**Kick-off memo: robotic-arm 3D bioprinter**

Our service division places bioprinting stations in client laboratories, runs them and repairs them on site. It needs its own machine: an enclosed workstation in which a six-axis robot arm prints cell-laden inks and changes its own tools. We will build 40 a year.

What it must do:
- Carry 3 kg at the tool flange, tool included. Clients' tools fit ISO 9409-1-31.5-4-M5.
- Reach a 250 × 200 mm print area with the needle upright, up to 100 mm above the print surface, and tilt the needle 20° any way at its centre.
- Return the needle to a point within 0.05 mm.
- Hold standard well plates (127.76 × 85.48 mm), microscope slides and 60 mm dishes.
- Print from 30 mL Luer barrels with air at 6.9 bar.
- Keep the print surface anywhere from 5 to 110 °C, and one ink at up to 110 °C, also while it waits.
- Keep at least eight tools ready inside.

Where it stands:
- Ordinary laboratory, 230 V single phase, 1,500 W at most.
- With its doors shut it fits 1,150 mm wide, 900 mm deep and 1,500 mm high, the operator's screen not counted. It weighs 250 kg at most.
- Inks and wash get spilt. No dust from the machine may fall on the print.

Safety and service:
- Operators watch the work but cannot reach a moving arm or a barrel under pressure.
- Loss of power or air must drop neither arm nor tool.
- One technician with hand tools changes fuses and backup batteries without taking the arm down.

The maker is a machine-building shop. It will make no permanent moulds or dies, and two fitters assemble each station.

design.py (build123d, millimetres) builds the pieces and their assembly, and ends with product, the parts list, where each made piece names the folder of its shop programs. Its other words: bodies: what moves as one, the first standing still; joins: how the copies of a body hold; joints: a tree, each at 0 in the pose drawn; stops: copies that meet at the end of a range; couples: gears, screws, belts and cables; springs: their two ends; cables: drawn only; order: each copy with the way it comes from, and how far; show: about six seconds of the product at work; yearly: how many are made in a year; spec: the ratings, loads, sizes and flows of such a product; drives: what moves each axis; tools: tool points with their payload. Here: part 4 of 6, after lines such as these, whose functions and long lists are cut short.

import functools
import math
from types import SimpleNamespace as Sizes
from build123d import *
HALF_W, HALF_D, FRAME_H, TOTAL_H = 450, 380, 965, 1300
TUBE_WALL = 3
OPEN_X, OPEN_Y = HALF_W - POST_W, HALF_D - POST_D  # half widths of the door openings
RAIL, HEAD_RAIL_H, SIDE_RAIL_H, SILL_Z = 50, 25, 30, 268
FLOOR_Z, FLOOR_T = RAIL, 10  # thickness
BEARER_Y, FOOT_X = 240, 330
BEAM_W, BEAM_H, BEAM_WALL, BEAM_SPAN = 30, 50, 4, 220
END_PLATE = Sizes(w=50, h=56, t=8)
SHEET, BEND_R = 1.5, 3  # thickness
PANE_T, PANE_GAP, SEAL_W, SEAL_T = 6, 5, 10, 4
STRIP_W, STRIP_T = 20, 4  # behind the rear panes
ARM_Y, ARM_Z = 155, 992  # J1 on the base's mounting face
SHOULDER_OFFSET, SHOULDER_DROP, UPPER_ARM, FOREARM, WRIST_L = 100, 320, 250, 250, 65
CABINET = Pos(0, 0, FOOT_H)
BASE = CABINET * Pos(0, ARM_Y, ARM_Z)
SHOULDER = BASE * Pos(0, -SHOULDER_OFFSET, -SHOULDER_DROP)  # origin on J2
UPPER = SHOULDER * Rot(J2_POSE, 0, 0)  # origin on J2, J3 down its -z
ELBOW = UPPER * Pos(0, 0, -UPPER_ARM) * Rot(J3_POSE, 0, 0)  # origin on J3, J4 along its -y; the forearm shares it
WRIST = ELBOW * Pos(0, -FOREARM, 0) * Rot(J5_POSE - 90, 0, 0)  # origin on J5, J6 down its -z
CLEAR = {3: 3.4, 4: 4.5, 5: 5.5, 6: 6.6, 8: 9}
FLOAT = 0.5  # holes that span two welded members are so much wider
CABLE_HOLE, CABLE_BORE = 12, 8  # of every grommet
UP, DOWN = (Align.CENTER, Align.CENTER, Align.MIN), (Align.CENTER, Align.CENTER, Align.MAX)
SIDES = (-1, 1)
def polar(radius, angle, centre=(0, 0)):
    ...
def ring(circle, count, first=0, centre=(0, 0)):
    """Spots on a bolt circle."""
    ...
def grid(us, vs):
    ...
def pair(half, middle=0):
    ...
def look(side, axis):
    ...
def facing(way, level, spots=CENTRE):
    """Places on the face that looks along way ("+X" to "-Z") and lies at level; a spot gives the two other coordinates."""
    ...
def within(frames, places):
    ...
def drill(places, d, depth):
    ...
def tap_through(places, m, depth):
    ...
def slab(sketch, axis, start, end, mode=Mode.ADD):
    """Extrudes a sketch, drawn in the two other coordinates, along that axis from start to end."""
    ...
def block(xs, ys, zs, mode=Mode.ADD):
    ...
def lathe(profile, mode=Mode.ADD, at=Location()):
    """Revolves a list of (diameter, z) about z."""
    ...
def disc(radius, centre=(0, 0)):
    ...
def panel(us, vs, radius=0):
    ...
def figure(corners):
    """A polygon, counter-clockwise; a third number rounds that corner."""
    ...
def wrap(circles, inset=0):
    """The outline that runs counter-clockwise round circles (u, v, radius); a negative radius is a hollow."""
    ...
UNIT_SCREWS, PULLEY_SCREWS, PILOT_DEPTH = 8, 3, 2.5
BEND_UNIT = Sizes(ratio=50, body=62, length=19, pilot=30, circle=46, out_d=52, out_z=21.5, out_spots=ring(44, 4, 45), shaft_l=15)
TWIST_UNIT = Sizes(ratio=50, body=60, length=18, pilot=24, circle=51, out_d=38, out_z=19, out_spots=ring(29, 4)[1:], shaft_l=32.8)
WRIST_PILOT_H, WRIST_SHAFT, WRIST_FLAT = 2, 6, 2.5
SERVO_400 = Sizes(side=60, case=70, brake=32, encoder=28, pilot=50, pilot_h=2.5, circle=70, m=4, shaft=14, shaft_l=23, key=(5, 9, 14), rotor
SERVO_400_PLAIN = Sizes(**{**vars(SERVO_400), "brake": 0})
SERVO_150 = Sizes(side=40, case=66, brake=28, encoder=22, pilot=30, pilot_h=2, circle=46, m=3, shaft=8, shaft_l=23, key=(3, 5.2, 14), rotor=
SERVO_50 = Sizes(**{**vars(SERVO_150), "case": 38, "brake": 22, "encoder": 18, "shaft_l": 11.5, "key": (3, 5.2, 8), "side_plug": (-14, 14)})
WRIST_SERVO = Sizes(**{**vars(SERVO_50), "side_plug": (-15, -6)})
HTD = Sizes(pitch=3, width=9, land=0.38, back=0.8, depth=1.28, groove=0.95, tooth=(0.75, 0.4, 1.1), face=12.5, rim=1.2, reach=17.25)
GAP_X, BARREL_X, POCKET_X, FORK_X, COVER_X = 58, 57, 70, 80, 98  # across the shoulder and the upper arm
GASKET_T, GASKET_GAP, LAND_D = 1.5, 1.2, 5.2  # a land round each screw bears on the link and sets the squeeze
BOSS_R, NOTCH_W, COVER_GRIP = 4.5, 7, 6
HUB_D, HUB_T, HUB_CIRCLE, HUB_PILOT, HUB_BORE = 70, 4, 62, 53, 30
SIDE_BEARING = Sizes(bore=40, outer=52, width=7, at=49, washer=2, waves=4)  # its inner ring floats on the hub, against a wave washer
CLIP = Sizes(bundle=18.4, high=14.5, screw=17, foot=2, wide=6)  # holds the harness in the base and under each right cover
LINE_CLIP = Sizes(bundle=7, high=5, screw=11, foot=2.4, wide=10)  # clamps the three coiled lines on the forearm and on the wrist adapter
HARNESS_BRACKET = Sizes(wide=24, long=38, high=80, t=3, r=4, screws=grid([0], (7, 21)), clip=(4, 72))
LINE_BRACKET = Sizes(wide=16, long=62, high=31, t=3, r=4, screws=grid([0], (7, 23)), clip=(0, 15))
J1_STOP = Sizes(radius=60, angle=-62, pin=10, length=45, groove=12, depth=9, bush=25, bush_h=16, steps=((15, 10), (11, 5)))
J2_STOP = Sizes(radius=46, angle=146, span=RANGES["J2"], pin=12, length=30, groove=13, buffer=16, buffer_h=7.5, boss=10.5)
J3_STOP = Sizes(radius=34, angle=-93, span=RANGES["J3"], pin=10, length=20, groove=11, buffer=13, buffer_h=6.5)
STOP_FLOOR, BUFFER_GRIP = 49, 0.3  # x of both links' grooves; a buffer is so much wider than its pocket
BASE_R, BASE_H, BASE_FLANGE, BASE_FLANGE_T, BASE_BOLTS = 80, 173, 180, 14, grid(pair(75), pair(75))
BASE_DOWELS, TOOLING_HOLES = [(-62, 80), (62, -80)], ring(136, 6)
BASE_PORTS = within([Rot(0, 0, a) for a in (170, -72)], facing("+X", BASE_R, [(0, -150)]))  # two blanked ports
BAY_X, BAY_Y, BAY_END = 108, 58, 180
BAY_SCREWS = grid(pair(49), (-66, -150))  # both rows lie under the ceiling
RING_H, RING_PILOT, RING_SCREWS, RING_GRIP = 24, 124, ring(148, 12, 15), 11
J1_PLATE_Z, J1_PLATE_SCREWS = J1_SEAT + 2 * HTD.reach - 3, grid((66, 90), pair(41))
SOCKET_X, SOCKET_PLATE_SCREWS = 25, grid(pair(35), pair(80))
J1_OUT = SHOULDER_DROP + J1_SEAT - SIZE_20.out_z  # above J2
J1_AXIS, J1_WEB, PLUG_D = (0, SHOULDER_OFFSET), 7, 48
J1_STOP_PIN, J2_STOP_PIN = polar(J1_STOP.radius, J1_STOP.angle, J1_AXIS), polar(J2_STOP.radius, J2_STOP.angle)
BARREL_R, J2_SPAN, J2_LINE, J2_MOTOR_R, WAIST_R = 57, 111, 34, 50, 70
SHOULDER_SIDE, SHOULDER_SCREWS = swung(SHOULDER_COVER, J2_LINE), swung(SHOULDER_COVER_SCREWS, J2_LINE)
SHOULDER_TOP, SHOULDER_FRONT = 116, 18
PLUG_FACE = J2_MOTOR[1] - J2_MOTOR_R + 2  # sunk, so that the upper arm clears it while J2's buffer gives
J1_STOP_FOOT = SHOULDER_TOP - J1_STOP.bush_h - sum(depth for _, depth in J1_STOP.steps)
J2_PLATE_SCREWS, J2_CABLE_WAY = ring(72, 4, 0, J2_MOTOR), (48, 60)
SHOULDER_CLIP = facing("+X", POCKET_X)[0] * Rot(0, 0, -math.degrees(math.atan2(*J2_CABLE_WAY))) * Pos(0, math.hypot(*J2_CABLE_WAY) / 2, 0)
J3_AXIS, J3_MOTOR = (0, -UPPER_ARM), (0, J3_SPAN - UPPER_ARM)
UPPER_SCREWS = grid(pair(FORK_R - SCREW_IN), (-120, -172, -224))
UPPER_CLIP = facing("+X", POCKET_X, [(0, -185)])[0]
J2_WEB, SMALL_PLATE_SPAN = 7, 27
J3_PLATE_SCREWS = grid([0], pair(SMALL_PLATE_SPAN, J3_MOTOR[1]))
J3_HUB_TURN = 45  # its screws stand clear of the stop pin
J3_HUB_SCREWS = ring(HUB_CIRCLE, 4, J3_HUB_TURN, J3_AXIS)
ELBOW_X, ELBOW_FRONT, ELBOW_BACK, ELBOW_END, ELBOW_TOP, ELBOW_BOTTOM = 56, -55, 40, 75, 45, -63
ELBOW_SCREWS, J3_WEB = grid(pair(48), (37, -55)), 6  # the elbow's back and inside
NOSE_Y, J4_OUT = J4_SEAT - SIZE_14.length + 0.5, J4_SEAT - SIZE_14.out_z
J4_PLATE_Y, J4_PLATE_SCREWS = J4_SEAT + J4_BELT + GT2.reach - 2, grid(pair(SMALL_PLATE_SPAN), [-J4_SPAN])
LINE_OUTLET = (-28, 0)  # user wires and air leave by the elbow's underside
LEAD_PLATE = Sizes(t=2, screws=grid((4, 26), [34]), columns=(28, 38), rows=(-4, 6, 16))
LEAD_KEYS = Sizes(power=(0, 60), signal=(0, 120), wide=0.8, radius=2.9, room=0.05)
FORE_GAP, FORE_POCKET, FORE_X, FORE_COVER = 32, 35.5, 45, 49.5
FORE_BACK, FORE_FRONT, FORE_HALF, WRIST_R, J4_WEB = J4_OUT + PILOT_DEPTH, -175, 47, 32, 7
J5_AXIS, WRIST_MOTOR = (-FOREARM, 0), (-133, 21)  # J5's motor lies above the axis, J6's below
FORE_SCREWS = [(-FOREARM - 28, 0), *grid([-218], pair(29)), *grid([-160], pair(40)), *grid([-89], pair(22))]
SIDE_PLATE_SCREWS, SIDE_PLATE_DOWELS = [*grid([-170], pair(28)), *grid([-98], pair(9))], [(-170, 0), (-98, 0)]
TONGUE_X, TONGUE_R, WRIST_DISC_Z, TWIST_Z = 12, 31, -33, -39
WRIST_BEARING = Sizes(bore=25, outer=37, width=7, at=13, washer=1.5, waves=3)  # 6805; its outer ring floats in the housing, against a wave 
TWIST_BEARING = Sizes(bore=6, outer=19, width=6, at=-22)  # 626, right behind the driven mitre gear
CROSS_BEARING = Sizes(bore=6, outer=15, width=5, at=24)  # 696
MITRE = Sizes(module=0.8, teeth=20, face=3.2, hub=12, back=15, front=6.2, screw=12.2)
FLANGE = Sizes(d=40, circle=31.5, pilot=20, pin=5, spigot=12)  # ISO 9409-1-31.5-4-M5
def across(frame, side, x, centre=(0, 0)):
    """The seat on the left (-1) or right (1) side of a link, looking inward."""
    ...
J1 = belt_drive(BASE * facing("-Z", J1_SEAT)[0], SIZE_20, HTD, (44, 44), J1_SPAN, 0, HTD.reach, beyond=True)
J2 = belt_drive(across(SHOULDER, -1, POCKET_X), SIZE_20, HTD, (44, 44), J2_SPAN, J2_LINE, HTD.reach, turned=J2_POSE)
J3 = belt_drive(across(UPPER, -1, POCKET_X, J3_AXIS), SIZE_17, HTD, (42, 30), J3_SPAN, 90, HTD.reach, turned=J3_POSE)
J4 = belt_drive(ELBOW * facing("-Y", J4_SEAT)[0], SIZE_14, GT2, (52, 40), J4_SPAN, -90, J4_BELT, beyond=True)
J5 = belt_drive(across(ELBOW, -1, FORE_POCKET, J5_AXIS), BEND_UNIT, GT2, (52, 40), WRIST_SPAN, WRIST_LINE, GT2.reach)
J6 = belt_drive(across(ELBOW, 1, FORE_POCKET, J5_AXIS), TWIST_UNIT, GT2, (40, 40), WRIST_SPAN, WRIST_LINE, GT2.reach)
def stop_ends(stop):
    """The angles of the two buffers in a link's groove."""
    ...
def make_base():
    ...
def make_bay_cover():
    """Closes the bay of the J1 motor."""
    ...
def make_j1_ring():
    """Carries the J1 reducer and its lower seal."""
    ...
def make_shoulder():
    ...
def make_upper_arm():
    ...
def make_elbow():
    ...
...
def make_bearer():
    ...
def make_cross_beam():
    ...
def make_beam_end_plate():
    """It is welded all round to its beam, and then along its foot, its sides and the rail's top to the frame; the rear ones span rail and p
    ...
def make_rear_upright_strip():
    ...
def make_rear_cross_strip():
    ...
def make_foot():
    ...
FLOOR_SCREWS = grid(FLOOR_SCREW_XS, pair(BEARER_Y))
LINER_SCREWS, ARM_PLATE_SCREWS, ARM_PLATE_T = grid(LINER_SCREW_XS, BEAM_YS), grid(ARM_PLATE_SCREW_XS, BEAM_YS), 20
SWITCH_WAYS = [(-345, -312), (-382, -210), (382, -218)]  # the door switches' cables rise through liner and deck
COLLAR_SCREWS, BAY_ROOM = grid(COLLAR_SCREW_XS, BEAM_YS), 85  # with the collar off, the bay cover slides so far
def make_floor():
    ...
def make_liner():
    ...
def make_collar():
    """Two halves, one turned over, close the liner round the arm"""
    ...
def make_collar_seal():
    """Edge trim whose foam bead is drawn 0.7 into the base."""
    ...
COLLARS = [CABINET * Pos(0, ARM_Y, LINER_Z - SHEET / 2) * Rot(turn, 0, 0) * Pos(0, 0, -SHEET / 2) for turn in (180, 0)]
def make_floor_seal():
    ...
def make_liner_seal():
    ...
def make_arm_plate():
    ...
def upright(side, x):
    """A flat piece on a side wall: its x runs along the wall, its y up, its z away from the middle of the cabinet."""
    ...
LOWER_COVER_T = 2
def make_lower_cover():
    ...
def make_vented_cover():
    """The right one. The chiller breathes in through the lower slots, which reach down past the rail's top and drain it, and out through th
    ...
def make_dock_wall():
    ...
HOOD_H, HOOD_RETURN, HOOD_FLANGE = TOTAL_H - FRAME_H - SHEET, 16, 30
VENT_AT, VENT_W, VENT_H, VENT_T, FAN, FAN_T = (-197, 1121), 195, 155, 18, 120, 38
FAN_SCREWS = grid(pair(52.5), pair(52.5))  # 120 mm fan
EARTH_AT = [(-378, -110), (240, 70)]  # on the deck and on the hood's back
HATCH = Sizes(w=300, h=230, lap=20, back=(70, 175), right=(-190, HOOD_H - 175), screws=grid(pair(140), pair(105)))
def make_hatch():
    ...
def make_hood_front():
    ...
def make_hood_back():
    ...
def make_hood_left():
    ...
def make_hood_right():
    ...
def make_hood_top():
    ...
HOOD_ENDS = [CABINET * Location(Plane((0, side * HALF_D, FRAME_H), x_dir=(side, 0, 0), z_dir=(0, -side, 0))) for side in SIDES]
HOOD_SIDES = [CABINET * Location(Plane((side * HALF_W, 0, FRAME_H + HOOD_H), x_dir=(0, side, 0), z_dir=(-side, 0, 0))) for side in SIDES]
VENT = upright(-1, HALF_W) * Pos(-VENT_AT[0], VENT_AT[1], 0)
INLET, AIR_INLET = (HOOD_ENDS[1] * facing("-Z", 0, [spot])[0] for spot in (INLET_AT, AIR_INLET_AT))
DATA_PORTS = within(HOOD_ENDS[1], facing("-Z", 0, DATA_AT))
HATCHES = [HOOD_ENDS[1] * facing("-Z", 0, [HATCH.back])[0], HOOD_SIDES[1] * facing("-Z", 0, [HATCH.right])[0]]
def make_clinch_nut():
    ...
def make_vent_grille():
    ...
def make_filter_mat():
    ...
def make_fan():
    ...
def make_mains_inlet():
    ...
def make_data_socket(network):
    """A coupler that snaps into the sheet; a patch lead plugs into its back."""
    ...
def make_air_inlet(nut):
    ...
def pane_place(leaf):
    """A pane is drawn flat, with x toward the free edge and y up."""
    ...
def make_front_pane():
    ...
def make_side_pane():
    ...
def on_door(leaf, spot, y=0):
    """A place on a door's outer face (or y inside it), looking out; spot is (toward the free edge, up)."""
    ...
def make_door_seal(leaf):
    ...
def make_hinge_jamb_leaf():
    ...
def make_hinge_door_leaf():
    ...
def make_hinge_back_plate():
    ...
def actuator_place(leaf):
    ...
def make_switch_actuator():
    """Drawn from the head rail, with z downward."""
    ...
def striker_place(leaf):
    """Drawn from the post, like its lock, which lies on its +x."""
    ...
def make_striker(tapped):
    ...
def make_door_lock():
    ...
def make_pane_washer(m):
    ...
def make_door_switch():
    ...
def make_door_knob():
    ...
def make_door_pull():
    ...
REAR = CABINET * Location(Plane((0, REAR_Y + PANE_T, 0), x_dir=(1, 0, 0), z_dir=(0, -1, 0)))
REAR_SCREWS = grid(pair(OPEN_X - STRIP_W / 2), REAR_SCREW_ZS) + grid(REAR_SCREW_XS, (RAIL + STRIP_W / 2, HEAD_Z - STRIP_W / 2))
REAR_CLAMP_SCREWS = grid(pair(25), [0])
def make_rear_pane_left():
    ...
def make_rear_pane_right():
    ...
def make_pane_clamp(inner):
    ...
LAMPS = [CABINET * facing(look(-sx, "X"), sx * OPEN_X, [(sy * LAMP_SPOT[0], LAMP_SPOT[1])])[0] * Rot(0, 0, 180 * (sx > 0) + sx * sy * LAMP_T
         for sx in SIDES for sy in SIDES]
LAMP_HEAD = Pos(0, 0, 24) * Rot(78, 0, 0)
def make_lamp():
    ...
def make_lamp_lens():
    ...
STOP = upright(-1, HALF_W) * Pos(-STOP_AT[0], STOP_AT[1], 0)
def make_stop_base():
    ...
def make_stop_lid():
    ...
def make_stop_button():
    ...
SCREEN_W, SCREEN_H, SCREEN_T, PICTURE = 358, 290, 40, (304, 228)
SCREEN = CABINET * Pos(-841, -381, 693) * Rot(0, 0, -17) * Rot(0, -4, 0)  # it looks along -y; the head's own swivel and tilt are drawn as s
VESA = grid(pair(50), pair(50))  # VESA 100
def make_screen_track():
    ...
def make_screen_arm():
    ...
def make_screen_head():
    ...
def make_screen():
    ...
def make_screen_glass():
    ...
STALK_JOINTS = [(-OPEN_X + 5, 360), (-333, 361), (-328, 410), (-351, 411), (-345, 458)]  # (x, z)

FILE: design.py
CAMERA = CABINET * Pos(-336, STALK_Y, 496) * Rot(0, 132, 0)  # it looks along z, at the stage
STALK_STUD = Location(Plane((-345, STALK_Y, 458), z_dir=(9, 0, 38)))


def make_camera_stalk():
    """Its joints are drawn as they are set and clamped, in one piece"""
    with BuildPart() as stalk:
        slab(panel(pair(14, STALK_Y), (STALK_SCREW_ZS[0] - 9, STALK_SCREW_ZS[1] + 9), 5), "X", -OPEN_X, -OPEN_X + 5)
        for (x0, z0), (x1, z1) in zip(STALK_JOINTS, STALK_JOINTS[1:]):
            with Locations(Plane((x0, STALK_Y, z0), z_dir=(x1 - x0, 0, z1 - z0))):
                Cylinder(5.5, math.dist((x0, z0), (x1, z1)), align=UP)
        for spot, radius in zip(STALK_JOINTS[1:], (9, 11, 11, 9)):
            slab(disc(radius, spot), "Y", *pair(10, STALK_Y))
        slab(disc(13, (STALK_Y, 360)), "X", -366, -352)  # clamping knob
        lathe([(0, 0), (14, 0), (14, 17), (6, 17), (6, 23), (0, 23)], at=STALK_STUD)
        drill(facing("+X", -OPEN_X + 5, grid([STALK_Y], STALK_SCREW_ZS)), CLEAR[5], 5)
    return stalk.part


def make_camera():
    shoe = CAMERA.inverse() * CABINET * STALK_STUD
    with BuildPart() as camera:
        slab(panel(pair(20), pair(22), 4), "Z", -24, 20)
        lathe([(0, 20), (24, 20), (24, 26), (33, 26), (33, 50), (28, 50), (28, 47), (0, 47)])
        with Locations(shoe * Pos(0, 0, 17)):
            Box(26, 26, 20, align=UP)
            Box(40, 50, 20, align=DOWN, mode=Mode.SUBTRACT)
        drill([shoe * Pos(0, 0, 17) * Rot(180, 0, 0)], 6, 8)
    return camera.part


# ================================================================ electrics and air, on the deck under the hood
DECK = CABINET * Pos(0, 0, FRAME_H + DECK_T)
DECK_LIP, LUG = 30, 7
EARTH_LUG_T, EARTH_GRIP = 0.8, 1.3  # a ring terminal, and that with its toothed washer
DECK_SCREWS = grid(pair(DECK_X - 7), DECK_SIDE_SCREW_YS) + grid(DECK_FRONT_SCREW_XS, [RAIL / 2 - HALF_D])
IO_BOARD = Sizes(w=120, h=80, at=(169, -275), screws=grid(pair(55), pair(35)), lift=10)
IO_PORTS = {"supply": (-40, -31), "safety": (-20, -31), "computer": (2, -31), "valves": (32, -31), "fan": (-40, 31),
            **{f"lamp {k + 1}": (20 * k - 20, 31) for k in range(4)}}
IO_BOARD_POSTS = [(IO_BOARD.at[0] + u, IO_BOARD.at[1] + v) for u, v in IO_BOARD.screws]
# Each unit has two lugs along y: width, depth, height and where the copies stand.
UNITS = {"Servo drive": ((42, 130, 150), [(-330 + 52 * k, -78) for k in range(6)]),
         "Motion computer": ((150, 130, 60), [(50, -78)]),
         "Dispenser": ((220, 170, 95), [(255, -98)]),
         "Power supply": ((86, 130, 125), [(-265, -250)]),
         "Contactor": ((45, 70, 85), [(-170, -250), (-118, -250)]),
         "Safety relay": ((23, 100, 110), [(-74, -250)]),
         "Temperature controller": ((45, 90, 75), [(-30, -250)]),
         "Network switch": ((28, 100, 70), [(16, -250)]),
         "Terminal strip": ((36, 80, 30), [(-345, -236)]),
         "Fuse block": ((36, 120, 50), [(62, -250)]),
         "Barrel controller": ((22.5, 90, 75), [(94, -250)]),
         "Valve block": ((55, 80, 60), [(262, -268)]),
         "Dump valve": ((30, 70, 110), [(315, -268)]),
         "Filter regulator": ((45, 60, 150), [(362, -268)])}
UNIT_LUGS = [(x, y + side * (size[1] / 2 + LUG)) for size, spots in UNITS.values() for x, y in spots for side in SIDES]


def deck_section():
    return figure([(DECK_YS[0], 0), (DECK_YS[1], 0, DECK_BEND_R + DECK_T), (DECK_YS[1], DECK_LIP), (DECK_YS[1] - DECK_T, DECK_LIP),
                   (DECK_YS[1] - DECK_T, DECK_T, DECK_BEND_R), (DECK_YS[0], DECK_T)])


def make_deck():
    with BuildPart() as deck:
        slab(deck_section(), "X", -DECK_X, DECK_X)
        for side in SIDES:  # the cables come up out of the front posts
            block((side * (OPEN_X - 2), side * DECK_X), (DECK_YS[0], -OPEN_Y), (0, DECK_T), Mode.SUBTRACT)
        drill(facing("+Z", DECK_T, DECK_SCREWS), CLEAR[4] + FLOAT, DECK_T)
        drill(facing("+Z", DECK_T, SWITCH_WAYS), CABLE_HOLE, DECK_T)
        tap_through(facing("+Z", DECK_T, UNIT_LUGS + EARTH_AT[:1]), 4, DECK_T)
        tap_through(facing("+Z", DECK_T, IO_BOARD_POSTS), 3, DECK_T)
    return deck.part


@functools.cache
def make_unit(name):
    (w, d, h), _ = UNITS[name]
    with BuildPart() as unit:
        slab(panel(pair(min(w / 2, 15)), pair(d / 2 + 2 * LUG), 3), "Z", 0, 3)
        if name == "Filter regulator":
            block(pair(w / 2), pair(d / 2), (0, 8))
            lathe([(0, 8), (38, 8), (38, 75), (0, 75)])
            block(pair(w / 2), pair(d / 2), (75, h - 35))
            lathe([(0, h - 35), (30, h - 35), (28, h), (0, h)])
        else:
            slab(panel(pair(w / 2), pair(d / 2), 2), "Z", 0, h - 8)
            block(pair(w / 2 - 3), pair(d / 2 - 8), (h - 8, h))  # the row of sockets
            for k in range(int((h - 20) // 14) * ("valve" not in name.lower())):  # cooling slots
                for side in SIDES:
                    block((side * (w / 2 - 2), side * w / 2), pair(d / 2 - 12), pair(2, 12 + 14 * k), Mode.SUBTRACT)
        drill(facing("+Z", 3, grid([0], pair(d / 2 + LUG))), CLEAR[4], 3)
    return unit.part


EARTH_LUGS = [DECK * Pos(*EARTH_AT[0], 0) * Rot(0, 0, -90), HOOD_ENDS[1] * Pos(*EARTH_AT[1], SHEET) * Rot(0, 0, 90),
              CABINET * Pos(*FRAME_EARTH, FRAME_H) * Rot(0, 0, -90), BASE * Pos(*SOCKET_PLATE.earth, SOCKET_PLATE.t) * Rot(0, 0, -90)]  # deck, hood, frame, arm


def make_earth_lug():
    with BuildPart() as lug:
        slab(wrap([(0, 0, 4), (9, 0, 2)]) - disc(2.15), "Z", 0, EARTH_LUG_T)
        slab(disc(2.6, (0, 3)), "X", 7, 16)
    return lug.part


def make_earth_stud():
    return turned([(0, 0), (4, 0), (4, 9.5), (3.1, 10), (0, 10)])


def make_earth_nut():
    with BuildPart() as nut:
        with BuildSketch():
            RegularPolygon(3.5, 6, major_radius=False)
            Circle(2, mode=Mode.SUBTRACT)
        extrude(amount=3.2)
    return nut.part


def make_io_board():
    """Switches valves, lamps and fan, and reads the safety relay."""
    return bare_board(IO_BOARD)


# ================================================================ screws, by what they hold
# Cap screws are class 12.9, zinc flake coated. Those on the arm and the screen are set with thread-locking compound
# None goes near a pane, which it would crack: there the screws have a dry nylon patch, and those of actuators and strikers a pin in their socket
CAP, BUTTON, SET, SUNK = "ISO4762", "ISO7380", "ISO4026", "ISO10642"
DRIVES = {"J1": J1, "J2": J2, "J3": J3, "J4": J4, "J5": J5, "J6": J6}
SERVOS = {"J1": SERVO_400_PLAIN, "J2": SERVO_400, "J3": SERVO_150, "J4": SERVO_50, "J5": WRIST_SERVO, "J6": WRIST_SERVO}
CARRIERS = {"J1": "frame", "J2": "shoulder", "J3": "upper arm", "J4": "elbow", "J5": "forearm", "J6": "forearm"}  # the link that holds each motor
DOOR_BODIES, FINGER_BODIES = ["front door", "left door", "right door"], ["first finger", "second finger"]
ALL_TOOLS = SYRINGE_TOOLS + HEAD_TOOLS
AIR_TOOLS = SYRINGE_TOOLS + HEAD_TOOLS[1:]
TOOL_BODIES = ["flange"] + ["frame"] * (len(ALL_TOOLS) - 1)
DOCK_WALLS, LOWER_COVERS = ([upright(side, x) for side in SIDES] for x in (OPEN_X - DOCK_WALL_T, HALF_W))
REAR_CLAMPS = [REAR * Pos(REAR_JOINT_X, z, 0) for z in REAR_CLAMP_ZS]
BATTERY = BASE * Pos(*BATTERY_BOARD.at, SOCKET_PLATE.t)
CHILLER_PLACE = CABINET * Pos(POST_X, CHILLER.y, RAIL)
BRACKETS = [BASE * HARNESS_BRACKET_SEAT, ELBOW * LINE_BRACKET_SEAT]
BASE_CLIP, FORE_CLIP = (seat * facing("+Y", strip.long, [strip.clip])[0] * Rot(0, 0, turn) * Pos(-clip.screw, 0, 0)
                        for seat, strip, clip, turn in zip(BRACKETS, (HARNESS_BRACKET, LINE_BRACKET), (CLIP, LINE_CLIP), (180, 90)))
CLIPS = [SHOULDER * SHOULDER_CLIP, UPPER * UPPER_CLIP, BASE_CLIP]
LINE_CLIPS = [FORE_CLIP, TOOL * facing("-Z", MASTER_H, [ADAPTER_EAR])[0] * Rot(0, 0, 90) * Pos(-LINE_CLIP.screw, 0, 0)]
LEAD_SOCKETS, SIGNAL_LEAD_SOCKETS = (within(ELBOW, facing("+Y", ELBOW_BACK + LEAD_PLATE.t, grid([x], LEAD_PLATE.rows))) for x in LEAD_PLATE.columns)
LEAD_BUSHES = within(ELBOW, facing("+Y", ELBOW_BACK + LEAD_PLATE.t) + facing("-Y", J4_OUT - J4_WEB))
FEET = within(CABINET, facing("-Z", 0, grid(pair(FOOT_X), pair(BEARER_Y))))
HOOD_SCREWS = grid(pair(HOOD_SCREW_X), HOOD_SCREW_YS)
MITRE_GEARS = [CROSS_AXIS, TWIST_INPUT * Pos(0, 0, TWIST_Z)]


def fixing(standard, m, length, body, frames, places):
    return Sizes(size=f"{standard} M{m}x{length}", body=body, places=within(frames, places))


def both_sides(x, spots):
    return facing("-X", -x, spots) + facing("+X", x, spots)


def drive_screws(joint):
    drive, servo, body = DRIVES[joint], SERVOS[joint], CARRIERS[joint]
    unit, holes = drive.unit, ring(servo.circle, 4, 45)
    screws = {"motor": fixing(CAP, 4, 10, body, drive.motor,
                              facing("-Z", -3, holes)) if servo.m == 4 else fixing(BUTTON, 3, 8, body, drive.motor, facing("-Z", -2, holes)),
              "motor pulley": fixing(SET, 3, 6, joint + " rotor", drive.motor, pulley_set_screw(drive, servo))}
    if hasattr(unit, "hub"):
        screws["pulley"] = fixing(CAP, 3, 10 if drive.form is HTD else 8, joint + " input", drive.seat,
                                  facing("-Z", pulley_seat(drive), ring(unit.hub_circle, PULLEY_SCREWS)))
        flange = ring(unit.circle, UNIT_SCREWS)
        screws["reducer"] = fixing(CAP, 3, 12, body, drive.seat,
                                   facing("+Z", 0, flange)) if drive is J4 else fixing(CAP, unit.m, 16, body, drive.seat, facing("-Z", -unit.flange_t, flange))
    else:
        screws["pulley"] = fixing(SET, 3, 6, "cross shaft" if drive is J6 else joint + " input", drive.seat, facing("+X", WRIST_FLAT + 6, [(0, -drive.belt_z)]))
    return {f"{joint} {role}": screw for role, screw in screws.items()}


def output_screws(drive, length, body, web):
    return fixing(CAP, drive.unit.out_m, length, body, drive.out, facing("+Z", drive.unit.out_z + web, ring(drive.unit.out_circle, UNIT_SCREWS)))


def door_screws(leaf, body):
    return {body + " jamb": fixing(BUTTON, 5, 14, "frame", within(CABINET, hinges(leaf)), facing("+X", 4, HINGE.jamb_screws)),
            body + " hinge": fixing(BUTTON, 5, 16, body, within(CABINET, hinges(leaf)), facing("+Y", PANE_T + 5, HINGE.pane_screws)),
            body + " switch": fixing(CAP, 4, 40, "frame", CABINET * switch_place(leaf), facing("+Z", SWITCH_GRIP, grid(pair(15), [0]))),
            body + " lock": fixing(CAP, 4, 30, "frame", CABINET * lock_place(leaf), facing("+Z", LOCK_GRIP, LOCK_SCREWS)),
            body + " catches": fixing(BUTTON, 4, 16, body, [on_door(leaf, spot) for spot in catch_screws(leaf)], facing("+Z", PANE_WASHER_T)),
            body + " handle": (fixing(BUTTON, 5, 14, body, on_door(leaf, KNOB_AT), facing("-Z", -PANE_T - PANE_WASHER_T)) if leaf is FRONT_DOOR else
                               fixing(CAP, 4, 20, body, on_door(leaf, PULL_AT), facing("-Z", -PANE_T - STRIKER_GRIP, PULL_SCREWS)))}


def tool_screws(k):
    return fixing(CAP, 3, 20 if k < len(SYRINGE_TOOLS) else 30, TOOL_BODIES[k], ALL_TOOLS[k], facing("+Z", TOOL_PLATE_GRIP - TOOL_PLATE_H, TOOL_SCREWS))


SCREWS = {
    **{role: screw for joint in DRIVES for role, screw in drive_screws(joint).items()},
    "arm": fixing(CAP, 8, 35, "frame", BASE, facing("+Z", ARM_PLATE_T, BASE_BOLTS)),
    "J1 ring": fixing(CAP, 5, 20, "frame", BASE, facing("-Z", -BASE_H - RING_GRIP, RING_SCREWS)),
    "base ports": fixing(CAP, 6, 6, "frame", BASE, BASE_PORTS),
    "bay cover": fixing(CAP, 4, 12, "frame", BASE, facing("+X", BAY_X + 5, BAY_SCREWS)),
    "socket plate": fixing(BUTTON, 4, 10, "frame", BASE, facing("+Z", SOCKET_PLATE.t, SOCKET_PLATE_SCREWS)),
    "sockets": fixing(BUTTON, 3, 6, "frame", BASE, facing("+Z", SOCKET_PLATE.t + 2.5, SOCKET_SCREWS)),
    "battery board": fixing(BUTTON, 3, 6, "frame", BATTERY, facing("+Z", BATTERY_BOARD.lift + 1.6, BATTERY_BOARD.screws)),
    "J1 plate": fixing(CAP, 4, 12, "frame", BASE, facing("+Z", J1_PLATE_Z + 3, J1_PLATE_SCREWS)),
    "J2 plate": fixing(CAP, 4, 10, "shoulder", SHOULDER, facing("-X", -POCKET_X - 3, J2_PLATE_SCREWS)),
    "J3 plate": fixing(CAP, 3, 8, "upper arm", UPPER, facing("-X", -POCKET_X - 2, J3_PLATE_SCREWS)),
    "J4 plate": fixing(CAP, 3, 8, "elbow", ELBOW, facing("+Y", J4_PLATE_Y + 2, J4_PLATE_SCREWS)),
    "J5 plate": fixing(BUTTON, 3, 8, "forearm", ELBOW, facing("-X", -FORE_POCKET - 2, wrist_plate_screws(-1))),
    "J6 plate": fixing(BUTTON, 3, 6, "forearm", ELBOW, facing("+X", FORE_POCKET + 2, wrist_plate_screws(1))),
    "J1 output": output_screws(J1, 16, "shoulder", J1_WEB),
    "J2 output": output_screws(J2, 16, "upper arm", J2_WEB),
    "J3 output": output_screws(J3, 12, "elbow", J3_WEB),
    "J4 output": output_screws(J4, 12, "forearm", J4_WEB),
    "J5 output": fixing(CAP, 3, 12, "wrist", WRIST, facing("+X", BEND_UNIT.out_z - FORE_GAP + 7, BEND_UNIT.out_spots)),
    "J6 output": fixing(CAP, 3, 8, "flange", WRIST, facing("-Z", 3.5 - WRIST_L, TWIST_UNIT.out_spots)),
    "J2 hub": fixing(CAP, 4, 12, "shoulder", SHOULDER, facing("+X", POCKET_X + HUB_T, ring(HUB_CIRCLE, 4))),
    "J3 hub": fixing(CAP, 4, 12, "upper arm", UPPER, facing("+X", POCKET_X + HUB_T, J3_HUB_SCREWS)),
    **{f"{body} clip": fixing(BUTTON, 4, 8, body, clip, facing("+Z", CLIP.foot, [(CLIP.screw, 0)])) for body, clip in zip(("shoulder", "upper arm"), CLIPS)},
    "base clip": fixing(BUTTON, 4, 6, "frame", BASE_CLIP, facing("+Z", CLIP.foot, [(CLIP.screw, 0)])),
    **{f"{body} clip": fixing(BUTTON, 4, length, body, clip, facing("+Z", LINE_CLIP.foot, [(LINE_CLIP.screw, 0)]))
       for body, length, clip in zip(("forearm", "flange"), (6, 10), LINE_CLIPS)},
    "harness bracket": fixing(BUTTON, 4, 8, "frame", BRACKETS[0], facing("+Z", HARNESS_BRACKET.t, HARNESS_BRACKET.screws)),
    "line bracket": fixing(BUTTON, 4, 10, "forearm", BRACKETS[1], facing("+Z", LINE_BRACKET.t, LINE_BRACKET.screws)),
    "lead plate": fixing(CAP, 3, 8, "elbow", ELBOW, facing("+Y", ELBOW_BACK + LEAD_PLATE.t, LEAD_PLATE.screws)),
    "J5 reducer": fixing(CAP, 3, 8, "forearm", ELBOW, facing("-X", -FORE_POCKET, ring(BEND_UNIT.circle, 4, 45, J5_AXIS))),
    "J6 reducer": fixing(CAP, 3, 16, "wrist", TWIST_SEAT, facing("+Z", TWIST_GRIP, ring(TWIST_UNIT.circle, 4, 45))),
    **{f"{body} gear": fixing(SET, 3, 3, body, gear, facing("+X", WRIST_FLAT + 3, [(0, MITRE.screw)]))
       for body, gear in zip(("cross shaft", "J6 input"), MITRE_GEARS)},
    "side plate": fixing(CAP, 3, 8, "forearm", ELBOW, facing("+X", FORE_POCKET, SIDE_PLATE_SCREWS + ring(BEND_UNIT.circle, 4, 45, J5_AXIS))),
    "shoulder covers": fixing(CAP, 3, 12, "shoulder", SHOULDER, both_sides(FORK_X + GASKET_GAP + COVER_GRIP, SHOULDER_SCREWS)),
    "upper arm covers": fixing(CAP, 3, 12, "upper arm", UPPER, both_sides(FORK_X + GASKET_GAP + COVER_GRIP, UPPER_SCREWS)),
    "elbow cover": fixing(CAP, 3, 10, "elbow", ELBOW, facing("+Y", ELBOW_BACK + 4, ELBOW_SCREWS)),
    "forearm covers": fixing(BUTTON, 3, 8, "forearm", ELBOW, both_sides(FORE_X + FORE_COVER_GRIP, FORE_SCREWS)),
    "adapter": fixing(CAP, 5, 10, "flange", TOOL, facing("-Z", MASTER_H + 5.3, ring(FLANGE.circle, 4, 45))),
    "master": fixing(CAP, 3, 25, "flange", TOOL, facing("-Z", MASTER_H - MASTER_GRIP, MASTER_SCREWS)),
    "wrist block": fixing(CAP, 3, 20, "flange", TOOL, facing("-Y", TOOL_BACK + 4, BLOCK_SCREWS)),
    **{f"tool {k + 1} plate": tool_screws(k) for k in range(len(ALL_TOOLS))},
    "heater": fixing(CAP, 3, 12, "frame", HOT_TOOL, facing("-Z", -TOOL_H - HEATER_COLLAR, HEATER_SCREWS)),
    "park pads": fixing(CAP, 3, 12, "frame", HOT_TOOL, facing("-Z", -TOOL_H - PARK_PADS.grip, PARK_PADS.screws)),
    "park pins": fixing(CAP, 3, 25, "frame", HOT_TOOL, facing("+Y", PARK_PADS.ys[1], PARK_PINS.screws)),
    "docks": fixing(CAP, 4, 16, "frame", DOCKS, facing("+Y", TOOL_BACK - 6, DOCK_SCREWS)),
    "stage": fixing(CAP, 5, 30, "frame", STAGE, facing("+Z", STAGE_GRIP, STAGE_SCREWS)),
    "levelling": fixing(CAP, 5, 35, "frame", STAGE, facing("+Z", BED_Z + BED_T - 6, LEVEL_BOLTS)),
    "cooler": fixing(CAP, 4, 8, "bed", STAGE, facing("-Z", BED_Z - 4, COOLER_SCREWS)),

    "needle box": fixing(CAP, 4, 12, "frame", NEEDLE_BOX, facing("+Z", 5, BOX_SCREWS)),
    "needle cameras": fixing(CAP, 3, 20, "frame", within(NEEDLE_BOX, EYES), facing("+Z", 18 - EYE_D, EYE_CAMERA_SCREWS)),
    "needle box covers": fixing(BUTTON, 3, 8, "frame", within(NEEDLE_BOX, EYES), facing("+Z", EYE_COVER_T, EYE_SCREWS)),
    "floor": fixing(SUNK, 5, 20, "frame", CABINET, facing("+Z", FLOOR_Z, FLOOR_SCREWS)),
    "liner": fixing(BUTTON, 6, 14, "frame", CABINET, facing("-Z", LINER_Z, LINER_SCREWS)),
    "collar": fixing(BUTTON, 6, 14, "frame", CABINET, facing("-Z", LINER_Z - SHEET, COLLAR_SCREWS)),
    "chiller": fixing(BUTTON, 4, 12, "frame", CHILLER_PLACE, facing("+Z", 3, CHILLER.screws)),
    "bottle cup": fixing(SUNK, 5, 20, "frame", CUP, facing("+Z", CUP_FLOOR)),
    "hatches": fixing(BUTTON, 5, 8, "frame", HATCHES, facing("+Z", SHEET, HATCH.screws)),
    "spare holes": fixing(BUTTON, 5, 8, "frame", CABINET, facing("-X", OPEN_X, SPARE_HOLES)),  # they keep the hood's air out of the chamber
    "arm plate": fixing(CAP, 8, 35, "frame", CABINET, facing("+Z", ARM_Z + ARM_PLATE_T, ARM_PLATE_SCREWS)),
    "dock walls": fixing(BUTTON, 4, 14, "frame", DOCK_WALLS, facing("-Z", 0, WALL_SCREWS)),
    "lower covers": fixing(BUTTON, 4, 12, "frame", LOWER_COVERS, facing("+Z", LOWER_COVER_T, COVER_SCREWS)),
    "hood": fixing(CAP, 5, 10, "frame", CABINET, facing("-Z", FRAME_H - TUBE_WALL - HOOD_WASHER.t, HOOD_SCREWS)),
    "fan": fixing(CAP, 4, 50, "frame", VENT, facing("-Z", -SHEET - FAN_T, FAN_SCREWS)),
    **{role: screw for leaf, body in zip(DOORS, DOOR_BODIES) for role, screw in door_screws(leaf, body).items()},
    "rear panes": fixing(BUTTON, 4, 12, "frame", REAR, facing("-Z", -PANE_WASHER_T, REAR_SCREWS)),
    "pane clamps": fixing(BUTTON, 5, 16, "frame", REAR_CLAMPS, facing("-Z", -5, REAR_CLAMP_SCREWS)),
    "stop": fixing(CAP, 4, 12, "frame", STOP, facing("+Z", 3, grid([0], pair(STOP_SCREW_SPAN)))),
    "screen track": fixing(CAP, 6, 20, "frame", CABINET, facing("-X", -HALF_W - 8, grid([TRACK_Y], TRACK_SCREW_ZS))),
    "screen": fixing(BUTTON, 4, 12, "screen", SCREEN, facing("+Y", SCREEN_T + 3, VESA)),
    "camera stalk": fixing(BUTTON, 5, 16, "frame", CABINET, facing("+X", 5 - OPEN_X, grid([STALK_Y], STALK_SCREW_ZS))),
    "deck": fixing(BUTTON, 4, 14, "frame", DECK, facing("+Z", 0, DECK_SCREWS)),
    "units": fixing(BUTTON, 4, 8, "frame", DECK, facing("+Z", 3, UNIT_LUGS)),
    **{f"{what} earth": fixing(BUTTON, 4, length, "frame", EARTH_LUGS[k], facing("+Z", EARTH_GRIP))
       for what, k, length in (("deck", 0, 6), ("frame", 2, 10), ("arm", 3, 6))},
    "io board": fixing(BUTTON, 3, 6, "frame", DECK, facing("+Z", IO_BOARD.lift + 1.6, IO_BOARD_POSTS)),
}


def screw_places(size):
    return [place for screw in SCREWS.values() if screw.size == size for place in screw.places]


def unit_places(name):
    return [DECK * Pos(*spot, 0) for spot in UNITS[name][1]]


def at(frame, way, level, spot=(0, 0)):
    return frame * facing(way, level, [spot])[0]


def under_heads(role, grip):
    return [place * Pos(0, 0, -grip) for place in SCREWS[role].places]


NUT_PLACES = {  # the rivet nuts of each thread
    4: [*under_heads("dock walls", DOCK_WALL_T), *under_heads("lower covers", LOWER_COVER_T), *under_heads("stop", 3), *under_heads("deck", DECK_T),
        *under_heads("chiller", 3), EARTH_LUGS[2],
        *[place for body in DOOR_BODIES for place in under_heads(body + " switch", SWITCH_GRIP) + under_heads(body + " lock", LOCK_GRIP)]],
    5: [*under_heads("floor", FLOOR_T), *under_heads("camera stalk", 5), *[place for body in DOOR_BODIES for place in under_heads(body + " jamb", 4)]],
    6: [*under_heads("liner", SHEET), *under_heads("collar", 2 * SHEET), *under_heads("screen track", 8)],
    8: [*under_heads("arm plate", ARM_PLATE_T), *FEET, *LAMPS]}
TUBE_GROMMETS = within(CABINET, facing("-X", -HALF_W, POST_INLETS) + facing("+X", -OPEN_X, [(STALK_Y, CAMERA_INLET_Z)])
                       + facing("-X", OPEN_X, [NEEDLE_INLET, *RAIL_INLETS]) + facing("+Z", RAIL, grid([POST_X], RAIL_HOSE_YS))
                       + facing("-Y", OPEN_Y, grid(pair(POST_X), [BAY_OUTLET_Z])) + facing("+Y", OPEN_Y + TUBE_WALL, [(STAGE_CABLE_X, RAIL / 2)]))
LINER_GROMMETS = within(CABINET, facing("-Z", LINER_Z, SWITCH_WAYS))
PLATE_GROMMETS = within(DECK, facing("+Z", 0, SWITCH_WAYS)) + within(BASE, facing("+Z", SOCKET_PLATE.t, [SOCKET_PLATE.air, SOCKET_PLATE.wires]))
DOOR_HINGES = [CABINET * place for leaf in DOORS for place in hinges(leaf)]
HUBS = [at(SHOULDER, "+X", 0), at(UPPER, "+X", 0, J3_AXIS)]
SIDE_BEARINGS = [hub * Pos(0, 0, SIDE_BEARING.at) for hub in HUBS]
CROSS_BEARINGS = [CROSS_AXIS * Pos(0, 0, CROSS_BEARING.at + k * CROSS_BEARING.width) for k in range(2)]
J3_PLATE = J3.motor * Rot(0, 0, 90)
WRIST_FITTING = at(TOOL, "+X", TOOL_X, (AIR_PORT[1], BLOCK_INLET_Z)) * Rot(0, 0, 90)
TOOL_FITTINGS = [at(tool, "-X", -TOOL_X, (AIR_PORT[1], TOOL_OUTLET_Z)) * Rot(0, 0, 90) for tool in AIR_TOOLS]
SOCKETS = [BASE * Pos(x, 0, SOCKET_PLATE.t) for x in pair(SOCKET_X)]
FORK_PINS = [hub * Pos(*polar(stop.radius, stop.angle), STOP_FLOOR + 1) for hub, stop in zip(HUBS, (J2_STOP, J3_STOP))]
FORK_BUFFERS = [[at(link, "+X", STOP_FLOOR, polar(stop.radius, angle)) for angle in stop_ends(stop)] for link, stop in ((UPPER, J2_STOP), (ELBOW, J3_STOP))]
CLINCH_NUTS = within(CABINET, facing("+Z", FRAME_H + SHEET, HOOD_SCREWS)) + within(HATCHES, facing("-Z", -SHEET, HATCH.screws))
WASHED = ["rear panes", "front door handle", *[body + " catches" for body in DOOR_BODIES]]  # these screws have pane washers
PANE_WASHERS = {m: [(role, place) for role in WASHED for place in SCREWS[role].places if screw_sizes(SCREWS[role].size)[1] == m] for m in (4, 5)}

if __name__ == "__main__":
    assembly = Compound(children=[
        CABINET * make_post_front_left(),  # Post front left
        CABINET * make_post_front_right(),  # Post front right
        CABINET * make_post_rear_left(),  # Post rear left
        CABINET * make_post_rear_right(),  # Post rear right
        *[CABINET * Pos(0, y, 0) * make_bottom_rail() for y in pair(HALF_D - RAIL / 2)],  # Bottom rail
        *[CABINET * Rot(0, 0, turn) * Pos(POST_X, 0, 0) * make_side_rail() for turn in (180, 0)],  # Side rail
        *[CABINET * Pos(x, 0, 0) * make_sill() for x in pair(POST_X)],  # Sill
        CABINET * make_front_head_rail(),  # Front head rail
        CABINET * make_rear_head_rail(),  # Rear head rail
        CABINET * make_left_head_rail(),  # Left head rail
        CABINET * make_right_head_rail(),  # Right head rail
        *[CABINET * Pos(0, y, 0) * make_bearer() for y in pair(BEARER_Y)],  # Bearer
        *[CABINET * Pos(0, y, 0) * make_cross_beam() for y in BEAM_YS],  # Cross beam
        *[CABINET * Pos(*spot, ARM_Z - BEAM_H) * make_beam_end_plate() for spot in grid(pair(OPEN_X - END_PLATE.t / 2), BEAM_YS)],  # Beam end plate
        *[CABINET * Pos(x, 0, 0) * make_rear_upright_strip() for x in pair(OPEN_X - STRIP_W / 2)],  # Rear upright strip
        *[CABINET * Pos(0, 0, z) * make_rear_cross_strip() for z in (RAIL + STRIP_W / 2, HEAD_Z - STRIP_W / 2)],  # Rear cross strip
        *[place * make_rivet_nut(4) for place in NUT_PLACES[4]],  # Rivet nut M4
        *[place * make_rivet_nut(5) for place in NUT_PLACES[5]],  # Rivet nut M5
        *[place * make_rivet_nut(6) for place in NUT_PLACES[6]],  # Rivet nut M6
        *[place * make_rivet_nut(8) for place in NUT_PLACES[8]],  # Rivet nut M8
        *[CABINET * Pos(*spot, 0) * make_foot() for spot in grid(pair(FOOT_X), pair(BEARER_Y))],  # Foot
        CABINET * Pos(0, 0, FLOOR_Z - FLOOR_T) * make_floor(),  # Floor
        CABINET * Pos(0, 0, LINER_Z) * make_liner(),  # Liner
        CABINET * make_floor_seal(),  # Floor seal
        CABINET * make_liner_seal(),  # Liner seal
        *[place * make_collar() for place in COLLARS],  # Collar
        *[place * make_collar_seal() for place in COLLARS],  # Collar seal
        CABINET * Pos(0, 0, ARM_Z) * make_arm_plate(),  # Arm plate
        LOWER_COVERS[0] * make_lower_cover(),  # Lower cover
        LOWER_COVERS[1] * make_vented_cover(),  # Vented cover
        *[place * make_dock_wall() for place in DOCK_WALLS],  # Dock wall
        HOOD_ENDS[0] * make_hood_front(),  # Hood front
        HOOD_ENDS[1] * make_hood_back(),  # Hood back
        HOOD_SIDES[0] * make_hood_left(),  # Hood left
        HOOD_SIDES[1] * make_hood_right(),  # Hood right
        CABINET * Pos(0, 0, FRAME_H + HOOD_H) * make_hood_top(),  # Hood top
        *[place * make_hatch() for place in HATCHES],  # Hatch
        *[place * make_clinch_nut() for place in CLINCH_NUTS],  # Clinch nut
        *[place * make_sleeve(HOOD_WASHER.bore, HOOD_WASHER.d, -HOOD_WASHER.t, 0) for place in SCREWS["hood"].places],  # Hood washer
        *[at(CABINET, "-Z", SIDE_HEAD_Z, (x, HOOD_SCREW_YS[0])) * make_blanking_plug() for x in pair(BLANK_X)],  # Blanking plug
        VENT * make_vent_grille(),  # Vent grille
        VENT * make_filter_mat(),  # Filter mat
        VENT * make_fan(),  # Fan
        INLET * make_mains_inlet(),  # Mains inlet
        DATA_PORTS[0] * make_data_socket(network=True),  # Network socket
        DATA_PORTS[1] * make_data_socket(network=False),  # USB socket
        AIR_INLET * make_air_inlet(False),  # Air inlet
        AIR_INLET * make_air_inlet(True),  # Air inlet nut
        pane_place(FRONT_DOOR) * make_front_pane(),  # Front pane
        *[pane_place(leaf) * make_side_pane() for leaf in DOORS[1:]],  # Side pane
        CABINET * FRONT_DOOR.frame * make_door_seal(FRONT_DOOR),  # Front door seal
        *[CABINET * leaf.frame * make_door_seal(leaf) for leaf in DOORS[1:]],  # Side door seal
        *[place * make_hinge_jamb_leaf() for place in DOOR_HINGES],  # Hinge jamb leaf
        *[place * make_hinge_door_leaf() for place in DOOR_HINGES],  # Hinge door leaf
        *[place * make_hinge_back_plate() for place in DOOR_HINGES],  # Hinge back plate
        *[CABINET * switch_place(leaf) * make_door_switch() for leaf in DOORS],  # Door switch
        *[actuator_place(leaf) * make_switch_actuator() for leaf in DOORS],  # Switch actuator
        *[CABINET * lock_place(leaf) * make_door_lock() for leaf in DOORS],  # Door lock
        striker_place(FRONT_DOOR) * make_striker(tapped=True),  # Front striker
        *[striker_place(leaf) * make_striker(tapped=False) for leaf in DOORS[1:]],  # Side striker
        *[place * make_pane_washer(4) for _, place in PANE_WASHERS[4]],  # Pane washer M4
        *[place * make_pane_washer(5) for _, place in PANE_WASHERS[5]],  # Pane washer M5
        on_door(FRONT_DOOR, KNOB_AT) * make_door_knob(),  # Door knob
        *[on_door(leaf, PULL_AT) * make_door_pull() for leaf in DOORS[1:]],  # Door pull
        REAR * make_rear_pane_left(),  # Rear pane left
        REAR * make_rear_pane_right(),  # Rear pane right
        *[place * make_pane_clamp(True) for place in REAR_CLAMPS],  # Inner pane clamp
        *[place * make_pane_clamp(False) for place in REAR_CLAMPS],  # Outer pane clamp
        *[place * make_lamp() for place in LAMPS],  # Lamp
        *[place * LAMP_HEAD * make_lamp_lens() for place in LAMPS],  # Lamp lens
        STOP * make_stop_base(),  # Stop box
        STOP * make_stop_lid(),  # Stop box lid
        STOP * make_stop_button(),  # Stop button
        CABINET * make_screen_track(),  # Screen track
        CABINET * make_screen_arm(),  # Screen arm
        CABINET * make_screen_head(),  # Screen head
        SCREEN * make_screen(),  # Screen
        SCREEN * make_screen_glass(),  # Screen glass
        CABINET * make_camera_stalk(),  # Camera stalk
        CAMERA * make_camera(),  # Stage camera
        CABINET * Pos(0, 0, FRAME_H) * make_deck(),  # Deck
        *[place * make_unit("Servo drive") for place in unit_places("Servo drive")],  # Servo drive
        *[place * make_unit("Motion computer") for place in unit_places("Motion computer")],  # Motion computer
        *[place * make_unit("Dispenser") for place in unit_places("Dispenser")],  # Dispenser
        *[place * make_unit("Power supply") for place in unit_places("Power supply")],  # Power supply
        *[place * make_unit("Contactor") for place in unit_places("Contactor")],  # Contactor
        *[place * make_unit("Safety relay") for place in unit_places("Safety relay")],  # Safety relay
        *[place * make_unit("Temperature controller") for place in unit_places("Temperature controller")],  # Temperature controller
        *[place * make_unit("Network switch") for place in unit_places("Network switch")],  # Network switch
        *[place * make_unit("Terminal strip") for place in unit_places("Terminal strip")],  # Terminal strip
        *[place * make_unit("Fuse block") for place in unit_places("Fuse block")],  # Fuse block
        *[place * make_unit("Barrel controller") for place in unit_places("Barrel controller")],  # Barrel controller
        *[place * make_unit("Dump valve") for place in unit_places("Dump valve")],  # Dump valve
        *[place * make_unit("Valve block") for place in unit_places("Valve block")],  # Valve block
        *[place * make_unit("Filter regulator") for place in unit_places("Filter regulator")],  # Filter regulator
        *[DECK * Pos(*spot, 0) * make_standoff(3, 5.5, IO_BOARD.lift, 6) for spot in IO_BOARD_POSTS],  # Board post
        DECK * Pos(*IO_BOARD.at, IO_BOARD.lift) * make_io_board(),  # IO board
        *[place * make_earth_lug() for place in EARTH_LUGS],  # Earth lug
        *[place * make_grommet(TUBE_WALL) for place in TUBE_GROMMETS],  # Tube grommet
        *[place * make_grommet(SHEET) for place in LINER_GROMMETS],  # Liner grommet
        *[place * make_grommet(DECK_T) for place in PLATE_GROMMETS],  # Plate grommet
        DOCK_WALLS[0] * Pos(0, BAY_OUTLET_Z, DOCK_WALL_T) * make_grommet(DOCK_WALL_T),  # Wall grommet
        *[place * make_sleeve(4.3, 8, EARTH_LUG_T, EARTH_GRIP) for place in EARTH_LUGS],  # Lock washer
        EARTH_LUGS[1] * Pos(0, 0, -SHEET) * make_earth_stud(),  # Earth stud
        EARTH_LUGS[1] * Pos(0, 0, EARTH_GRIP) * make_earth_nut(),  # Earth nut
        BASE * make_base(),  # Base
        *[BASE * Pos(*spot, -8) * make_dowel(6, 16) for spot in BASE_DOWELS],  # Base dowel
        BASE * make_bay_cover(),  # Bay cover
        BASE * make_j1_ring(),  # J1 ring
        BASE * Pos(0, 0, -BASE_H - RING_H) * make_shaft_seal(),  # J1 seal
        BASE * make_socket_plate(),  # Socket plate
        SOCKETS[0] * make_socket(SOCKET.keys[0]),  # Arm socket
        SOCKETS[0] * make_socket_plug(SOCKET.keys[0]),  # Arm plug
        SOCKETS[1] * make_socket(SOCKET.keys[1]),  # Signal socket
        SOCKETS[1] * make_socket_plug(SOCKET.keys[1]),  # Signal plug
        *[BATTERY * Pos(*spot, 0) * make_standoff(3, 5.5, BATTERY_BOARD.lift, 6) for spot in BATTERY_BOARD.screws],  # Battery post
        BATTERY * Pos(0, 0, BATTERY_BOARD.lift) * make_battery_board(),  # Battery board
        SHOULDER * make_shoulder(),  # Shoulder
        SHOULDER * Pos(*J1_STOP_PIN, J1_STOP_FOOT) * make_dowel(J1_STOP.pin, J1_STOP.length),  # J1 stop pin
        SHOULDER * Pos(*J1_STOP_PIN, SHOULDER_TOP) * make_j1_stop_buffer(),  # J1 stop buffer
        FORK_PINS[0] * make_dowel(J2_STOP.pin, J2_STOP.length),  # Stop pin
        *[place * make_stop_buffer(J2_STOP) for place in FORK_BUFFERS[0]],  # Stop buffer
        FORK_PINS[1] * make_dowel(J3_STOP.pin, J3_STOP.length),  # J3 stop pin
        *[place * make_stop_buffer(J3_STOP) for place in FORK_BUFFERS[1]],  # J3 stop buffer
        at(SHOULDER, "+Z", J1_OUT - J1_WEB, J1_AXIS) * make_j1_cable_tube(),  # J1 cable tube
        *[place * make_access_plug() for place in (at(SHOULDER, "-Z", PLUG_FACE, J1_AXIS), at(ELBOW, "-Y", FORE_FRONT))],  # Access plug
        *[at(SHOULDER, "+X", x) * make_shoulder_gasket() for x in (-FORK_X - GASKET_T, FORK_X)],  # Shoulder gasket
        *[at(SHOULDER, look(side, "X"), side * (FORK_X + GASKET_GAP)) * Rot(0, 0, side * J2_LINE) * make_shoulder_cover() for side in SIDES],  # Shoulder cover
        UPPER * make_upper_arm(),  # Upper arm
        *[at(UPPER, "+X", x) * make_upper_arm_gasket() for x in (-FORK_X - GASKET_T, FORK_X)],  # Upper arm gasket
        *[UPPER * Rot(0, 0, turn) * facing("+X", FORK_X + GASKET_GAP)[0] * make_upper_arm_cover() for turn in (180, 0)],  # Upper arm cover
        BRACKETS[0] * make_harness_bracket(),  # Harness bracket
        *[place * make_clip(CLIP) for place in CLIPS],  # Harness clip
        *[place * Rot(0, 0, turn) * make_hub() for place, turn in zip(HUBS, (0, J3_HUB_TURN))],  # Hub
        *[place * make_bearing_ring(SIDE_BEARING, True) for place in SIDE_BEARINGS],  # Side bearing inner ring
        *[place * make_bearing_ring(SIDE_BEARING, False) for place in SIDE_BEARINGS],  # Side bearing outer ring
        *[place * Pos(0, 0, SIDE_BEARING.width) * make_wave_washer(40.4, 43.8, SIDE_BEARING) for place in SIDE_BEARINGS],  # Side wave washer
        ELBOW * make_elbow(),  # Elbow
        ELBOW * make_elbow_cover(),  # Elbow cover
        at(ELBOW, "-Z", ELBOW_BOTTOM - 0.5, LINE_OUTLET) * make_grommet(5.5, LINE_CLIP.bundle),  # Line grommet
        at(ELBOW, "-Y", ELBOW_BACK) * make_lead_plate(),  # Lead plate
        *[place * make_lead_socket(LEAD_KEYS.power) for place in LEAD_SOCKETS],  # Lead socket
        *[place * make_lead_plug(LEAD_KEYS.power) for place in LEAD_SOCKETS],  # Lead plug
        *[place * make_lead_socket(LEAD_KEYS.signal) for place in SIGNAL_LEAD_SOCKETS],  # Signal lead socket
        *[place * make_lead_plug(LEAD_KEYS.signal) for place in SIGNAL_LEAD_SOCKETS],  # Signal lead plug
        *[place * make_lead_bush() for place in LEAD_BUSHES],  # Lead bush
        BRACKETS[1] * make_line_bracket(),  # Line bracket
        *[place * make_clip(LINE_CLIP) for place in LINE_CLIPS],  # Line clip
        ELBOW * make_forearm(),  # Forearm
        at(ELBOW, "+Y", J4_OUT - J4_WEB) * make_j4_cable_tube(),  # J4 cable tube
        *[place * make_dowel(3, 8) for place in within(ELBOW, facing("+X", FORE_GAP - 5, SIDE_PLATE_DOWELS))],  # Side plate dowel
        ELBOW * make_side_plate(),  # Side plate
        *[at(ELBOW, look(side, "X"), side * FORE_X) * make_forearm_cover() for side in SIDES],  # Forearm cover
        WRIST * make_wrist(),  # Wrist
        CROSS_AXIS * make_wrist_housing(),  # Wrist housing
        CROSS_AXIS * Pos(0, 0, WRIST_BEARING.at) * make_bearing_ring(WRIST_BEARING, True),  # Wrist bearing inner ring
        CROSS_AXIS * Pos(0, 0, WRIST_BEARING.at) * make_bearing_ring(WRIST_BEARING, False),  # Wrist bearing outer ring
        CROSS_AXIS * Pos(0, 0, WRIST_BEARING.at + WRIST_BEARING.width) * make_wave_washer(32, 36.6, WRIST_BEARING),  # Wrist wave washer
        WRIST * Pos(0, 0, TWIST_BEARING.at) * make_bearing_ring(TWIST_BEARING, True),  # Twist bearing inner ring
        WRIST * Pos(0, 0, TWIST_BEARING.at) * make_bearing_ring(TWIST_BEARING, False),  # Twist bearing outer ring
        *[place * make_bearing_ring(CROSS_BEARING, True) for place in CROSS_BEARINGS],  # Cross bearing inner ring

        *[place * make_bearing_ring(CROSS_BEARING, False) for place in CROSS_BEARINGS],  # Cross bearing outer ring
        CROSS_AXIS * make_cross_shaft(),  # Cross shaft
        *[place * make_mitre_gear() for place in MITRE_GEARS],  # Mitre gear
        WRIST * make_tool_flange(),  # Tool flange
        J1.seat * make_reducer_housing(J1.unit),  # J1 reducer housing
        J1.out * make_reducer_output(J1.unit),  # J1 flexspline
        J1.seat * make_reducer_input(J1.unit),  # J1 wave generator
        J1.seat * make_input_pulley(J1),  # J1 pulley
        J1.belt * make_belt(J1),  # J1 belt
        J1.motor * make_motor_pulley(J1, SERVO_400_PLAIN),  # J1 motor pulley
        J1.motor * make_servo_stator(SERVO_400_PLAIN),  # J1 stator
        J1.motor * make_servo_rotor(SERVO_400_PLAIN),  # J1 rotor
        J1.motor * make_servo_encoder(SERVO_400_PLAIN),  # J1 encoder
        J2.seat * make_reducer_housing(J2.unit),  # J2 reducer housing
        J2.out * make_reducer_output(J2.unit),  # J2 flexspline
        J2.seat * make_reducer_input(J2.unit),  # J2 wave generator
        J2.seat * make_input_pulley(J2),  # J2 pulley
        J2.belt * make_belt(J2),  # J2 belt
        J2.motor * make_motor_pulley(J2, SERVO_400),  # J2 motor pulley
        J2.motor * make_servo_stator(SERVO_400),  # J2 stator
        J2.motor * make_servo_rotor(SERVO_400),  # J2 rotor
        J2.motor * make_servo_brake(SERVO_400),  # J2 brake
        J2.motor * make_servo_encoder(SERVO_400),  # J2 encoder
        J3.seat * make_reducer_housing(J3.unit),  # J3 reducer housing
        J3.out * make_reducer_output(J3.unit),  # J3 flexspline
        J3.seat * make_reducer_input(J3.unit),  # J3 wave generator
        J3.seat * make_input_pulley(J3),  # J3 pulley
        J3.belt * make_belt(J3),  # J3 belt
        J3.motor * make_motor_pulley(J3, SERVO_150),  # J3 motor pulley
        J3.motor * make_servo_stator(SERVO_150),  # J3 stator
        J3.motor * make_servo_rotor(SERVO_150),  # J3 rotor
        J3.motor * make_servo_brake(SERVO_150),  # J3 brake
        J3.motor * make_servo_encoder(SERVO_150),  # J3 encoder
        J4.seat * make_reducer_housing(J4.unit),  # J4 reducer housing
        J4.out * make_reducer_output(J4.unit),  # J4 flexspline
        J4.seat * make_reducer_input(J4.unit),  # J4 wave generator
        J4.seat * make_input_pulley(J4),  # J4 pulley
        J4.belt * make_belt(J4),  # J4 belt
        J4.motor * make_motor_pulley(J4, SERVO_50),  # J4 motor pulley
        J4.motor * make_servo_stator(SERVO_50),  # J4 stator
        J4.motor * make_servo_rotor(SERVO_50),  # J4 rotor
        J4.motor * make_servo_brake(SERVO_50),  # J4 brake
        J4.motor * make_servo_encoder(SERVO_50),  # J4 encoder
        BEND_SEAT * make_flat_reducer_housing(BEND_UNIT),  # J5 reducer housing
        across(WRIST, -1, FORE_GAP) * make_flat_reducer_output(BEND_UNIT),  # J5 flexspline
        BEND_SEAT * make_flat_reducer_input(BEND_UNIT),  # J5 wave generator
        J5.seat * make_input_pulley(J5),  # J5 pulley
        J5.belt * make_belt(J5),  # J5 belt
        J5.motor * make_motor_pulley(J5, WRIST_SERVO),  # J5 motor pulley
        J5.motor * make_servo_stator(WRIST_SERVO),  # J5 stator
        J5.motor * make_servo_rotor(WRIST_SERVO),  # J5 rotor
        J5.motor * make_servo_brake(WRIST_SERVO),  # J5 brake
        J5.motor * make_servo_encoder(WRIST_SERVO),  # J5 encoder
        TWIST_SEAT * make_flat_reducer_housing(TWIST_UNIT),  # J6 reducer housing
        TWIST_SEAT * make_flat_reducer_output(TWIST_UNIT),  # J6 flexspline
        TWIST_INPUT * make_flat_reducer_input(TWIST_UNIT),  # J6 wave generator
        J6.seat * make_input_pulley(J6),  # J6 pulley
        J6.belt * make_belt(J6),  # J6 belt
        J6.motor * make_motor_pulley(J6, WRIST_SERVO),  # J6 motor pulley
        J6.motor * make_servo_stator(WRIST_SERVO),  # J6 stator
        J6.motor * make_servo_rotor(WRIST_SERVO),  # J6 rotor
        J6.motor * make_servo_brake(WRIST_SERVO),  # J6 brake
        J6.motor * make_servo_encoder(WRIST_SERVO),  # J6 encoder
        J1.motor * make_j1_motor_plate(),  # J1 motor plate
        J2.motor * make_j2_motor_plate(),  # J2 motor plate
        J4.motor * make_j4_motor_plate(),  # J4 motor plate
        *[place * make_small_motor_plate() for place in (J3_PLATE, J5.motor, J6.motor)],  # Small motor plate
        TOOL * make_wrist_adapter(),  # Wrist adapter
        TOOL * Pos(FLANGE.circle / 2, 0, MASTER_H + ADAPTER_T - 6) * make_dowel(FLANGE.pin, 12),  # Flange dowel
        TOOL * make_wrist_block(),  # Wrist block
        *[place * make_dowel(DOWEL_D, 8) for place in within(TOOL, facing("-Y", TOOL_WEB + 4, BLOCK_DOWELS))],  # Block dowel
        TOOL * Pos(*AIR_PORT, (BLOCK_GAP + PORT_SEAL.recess) / 2) * make_o_ring(),  # Air port seal
        TOOL * make_coupler_master(),  # Coupler master
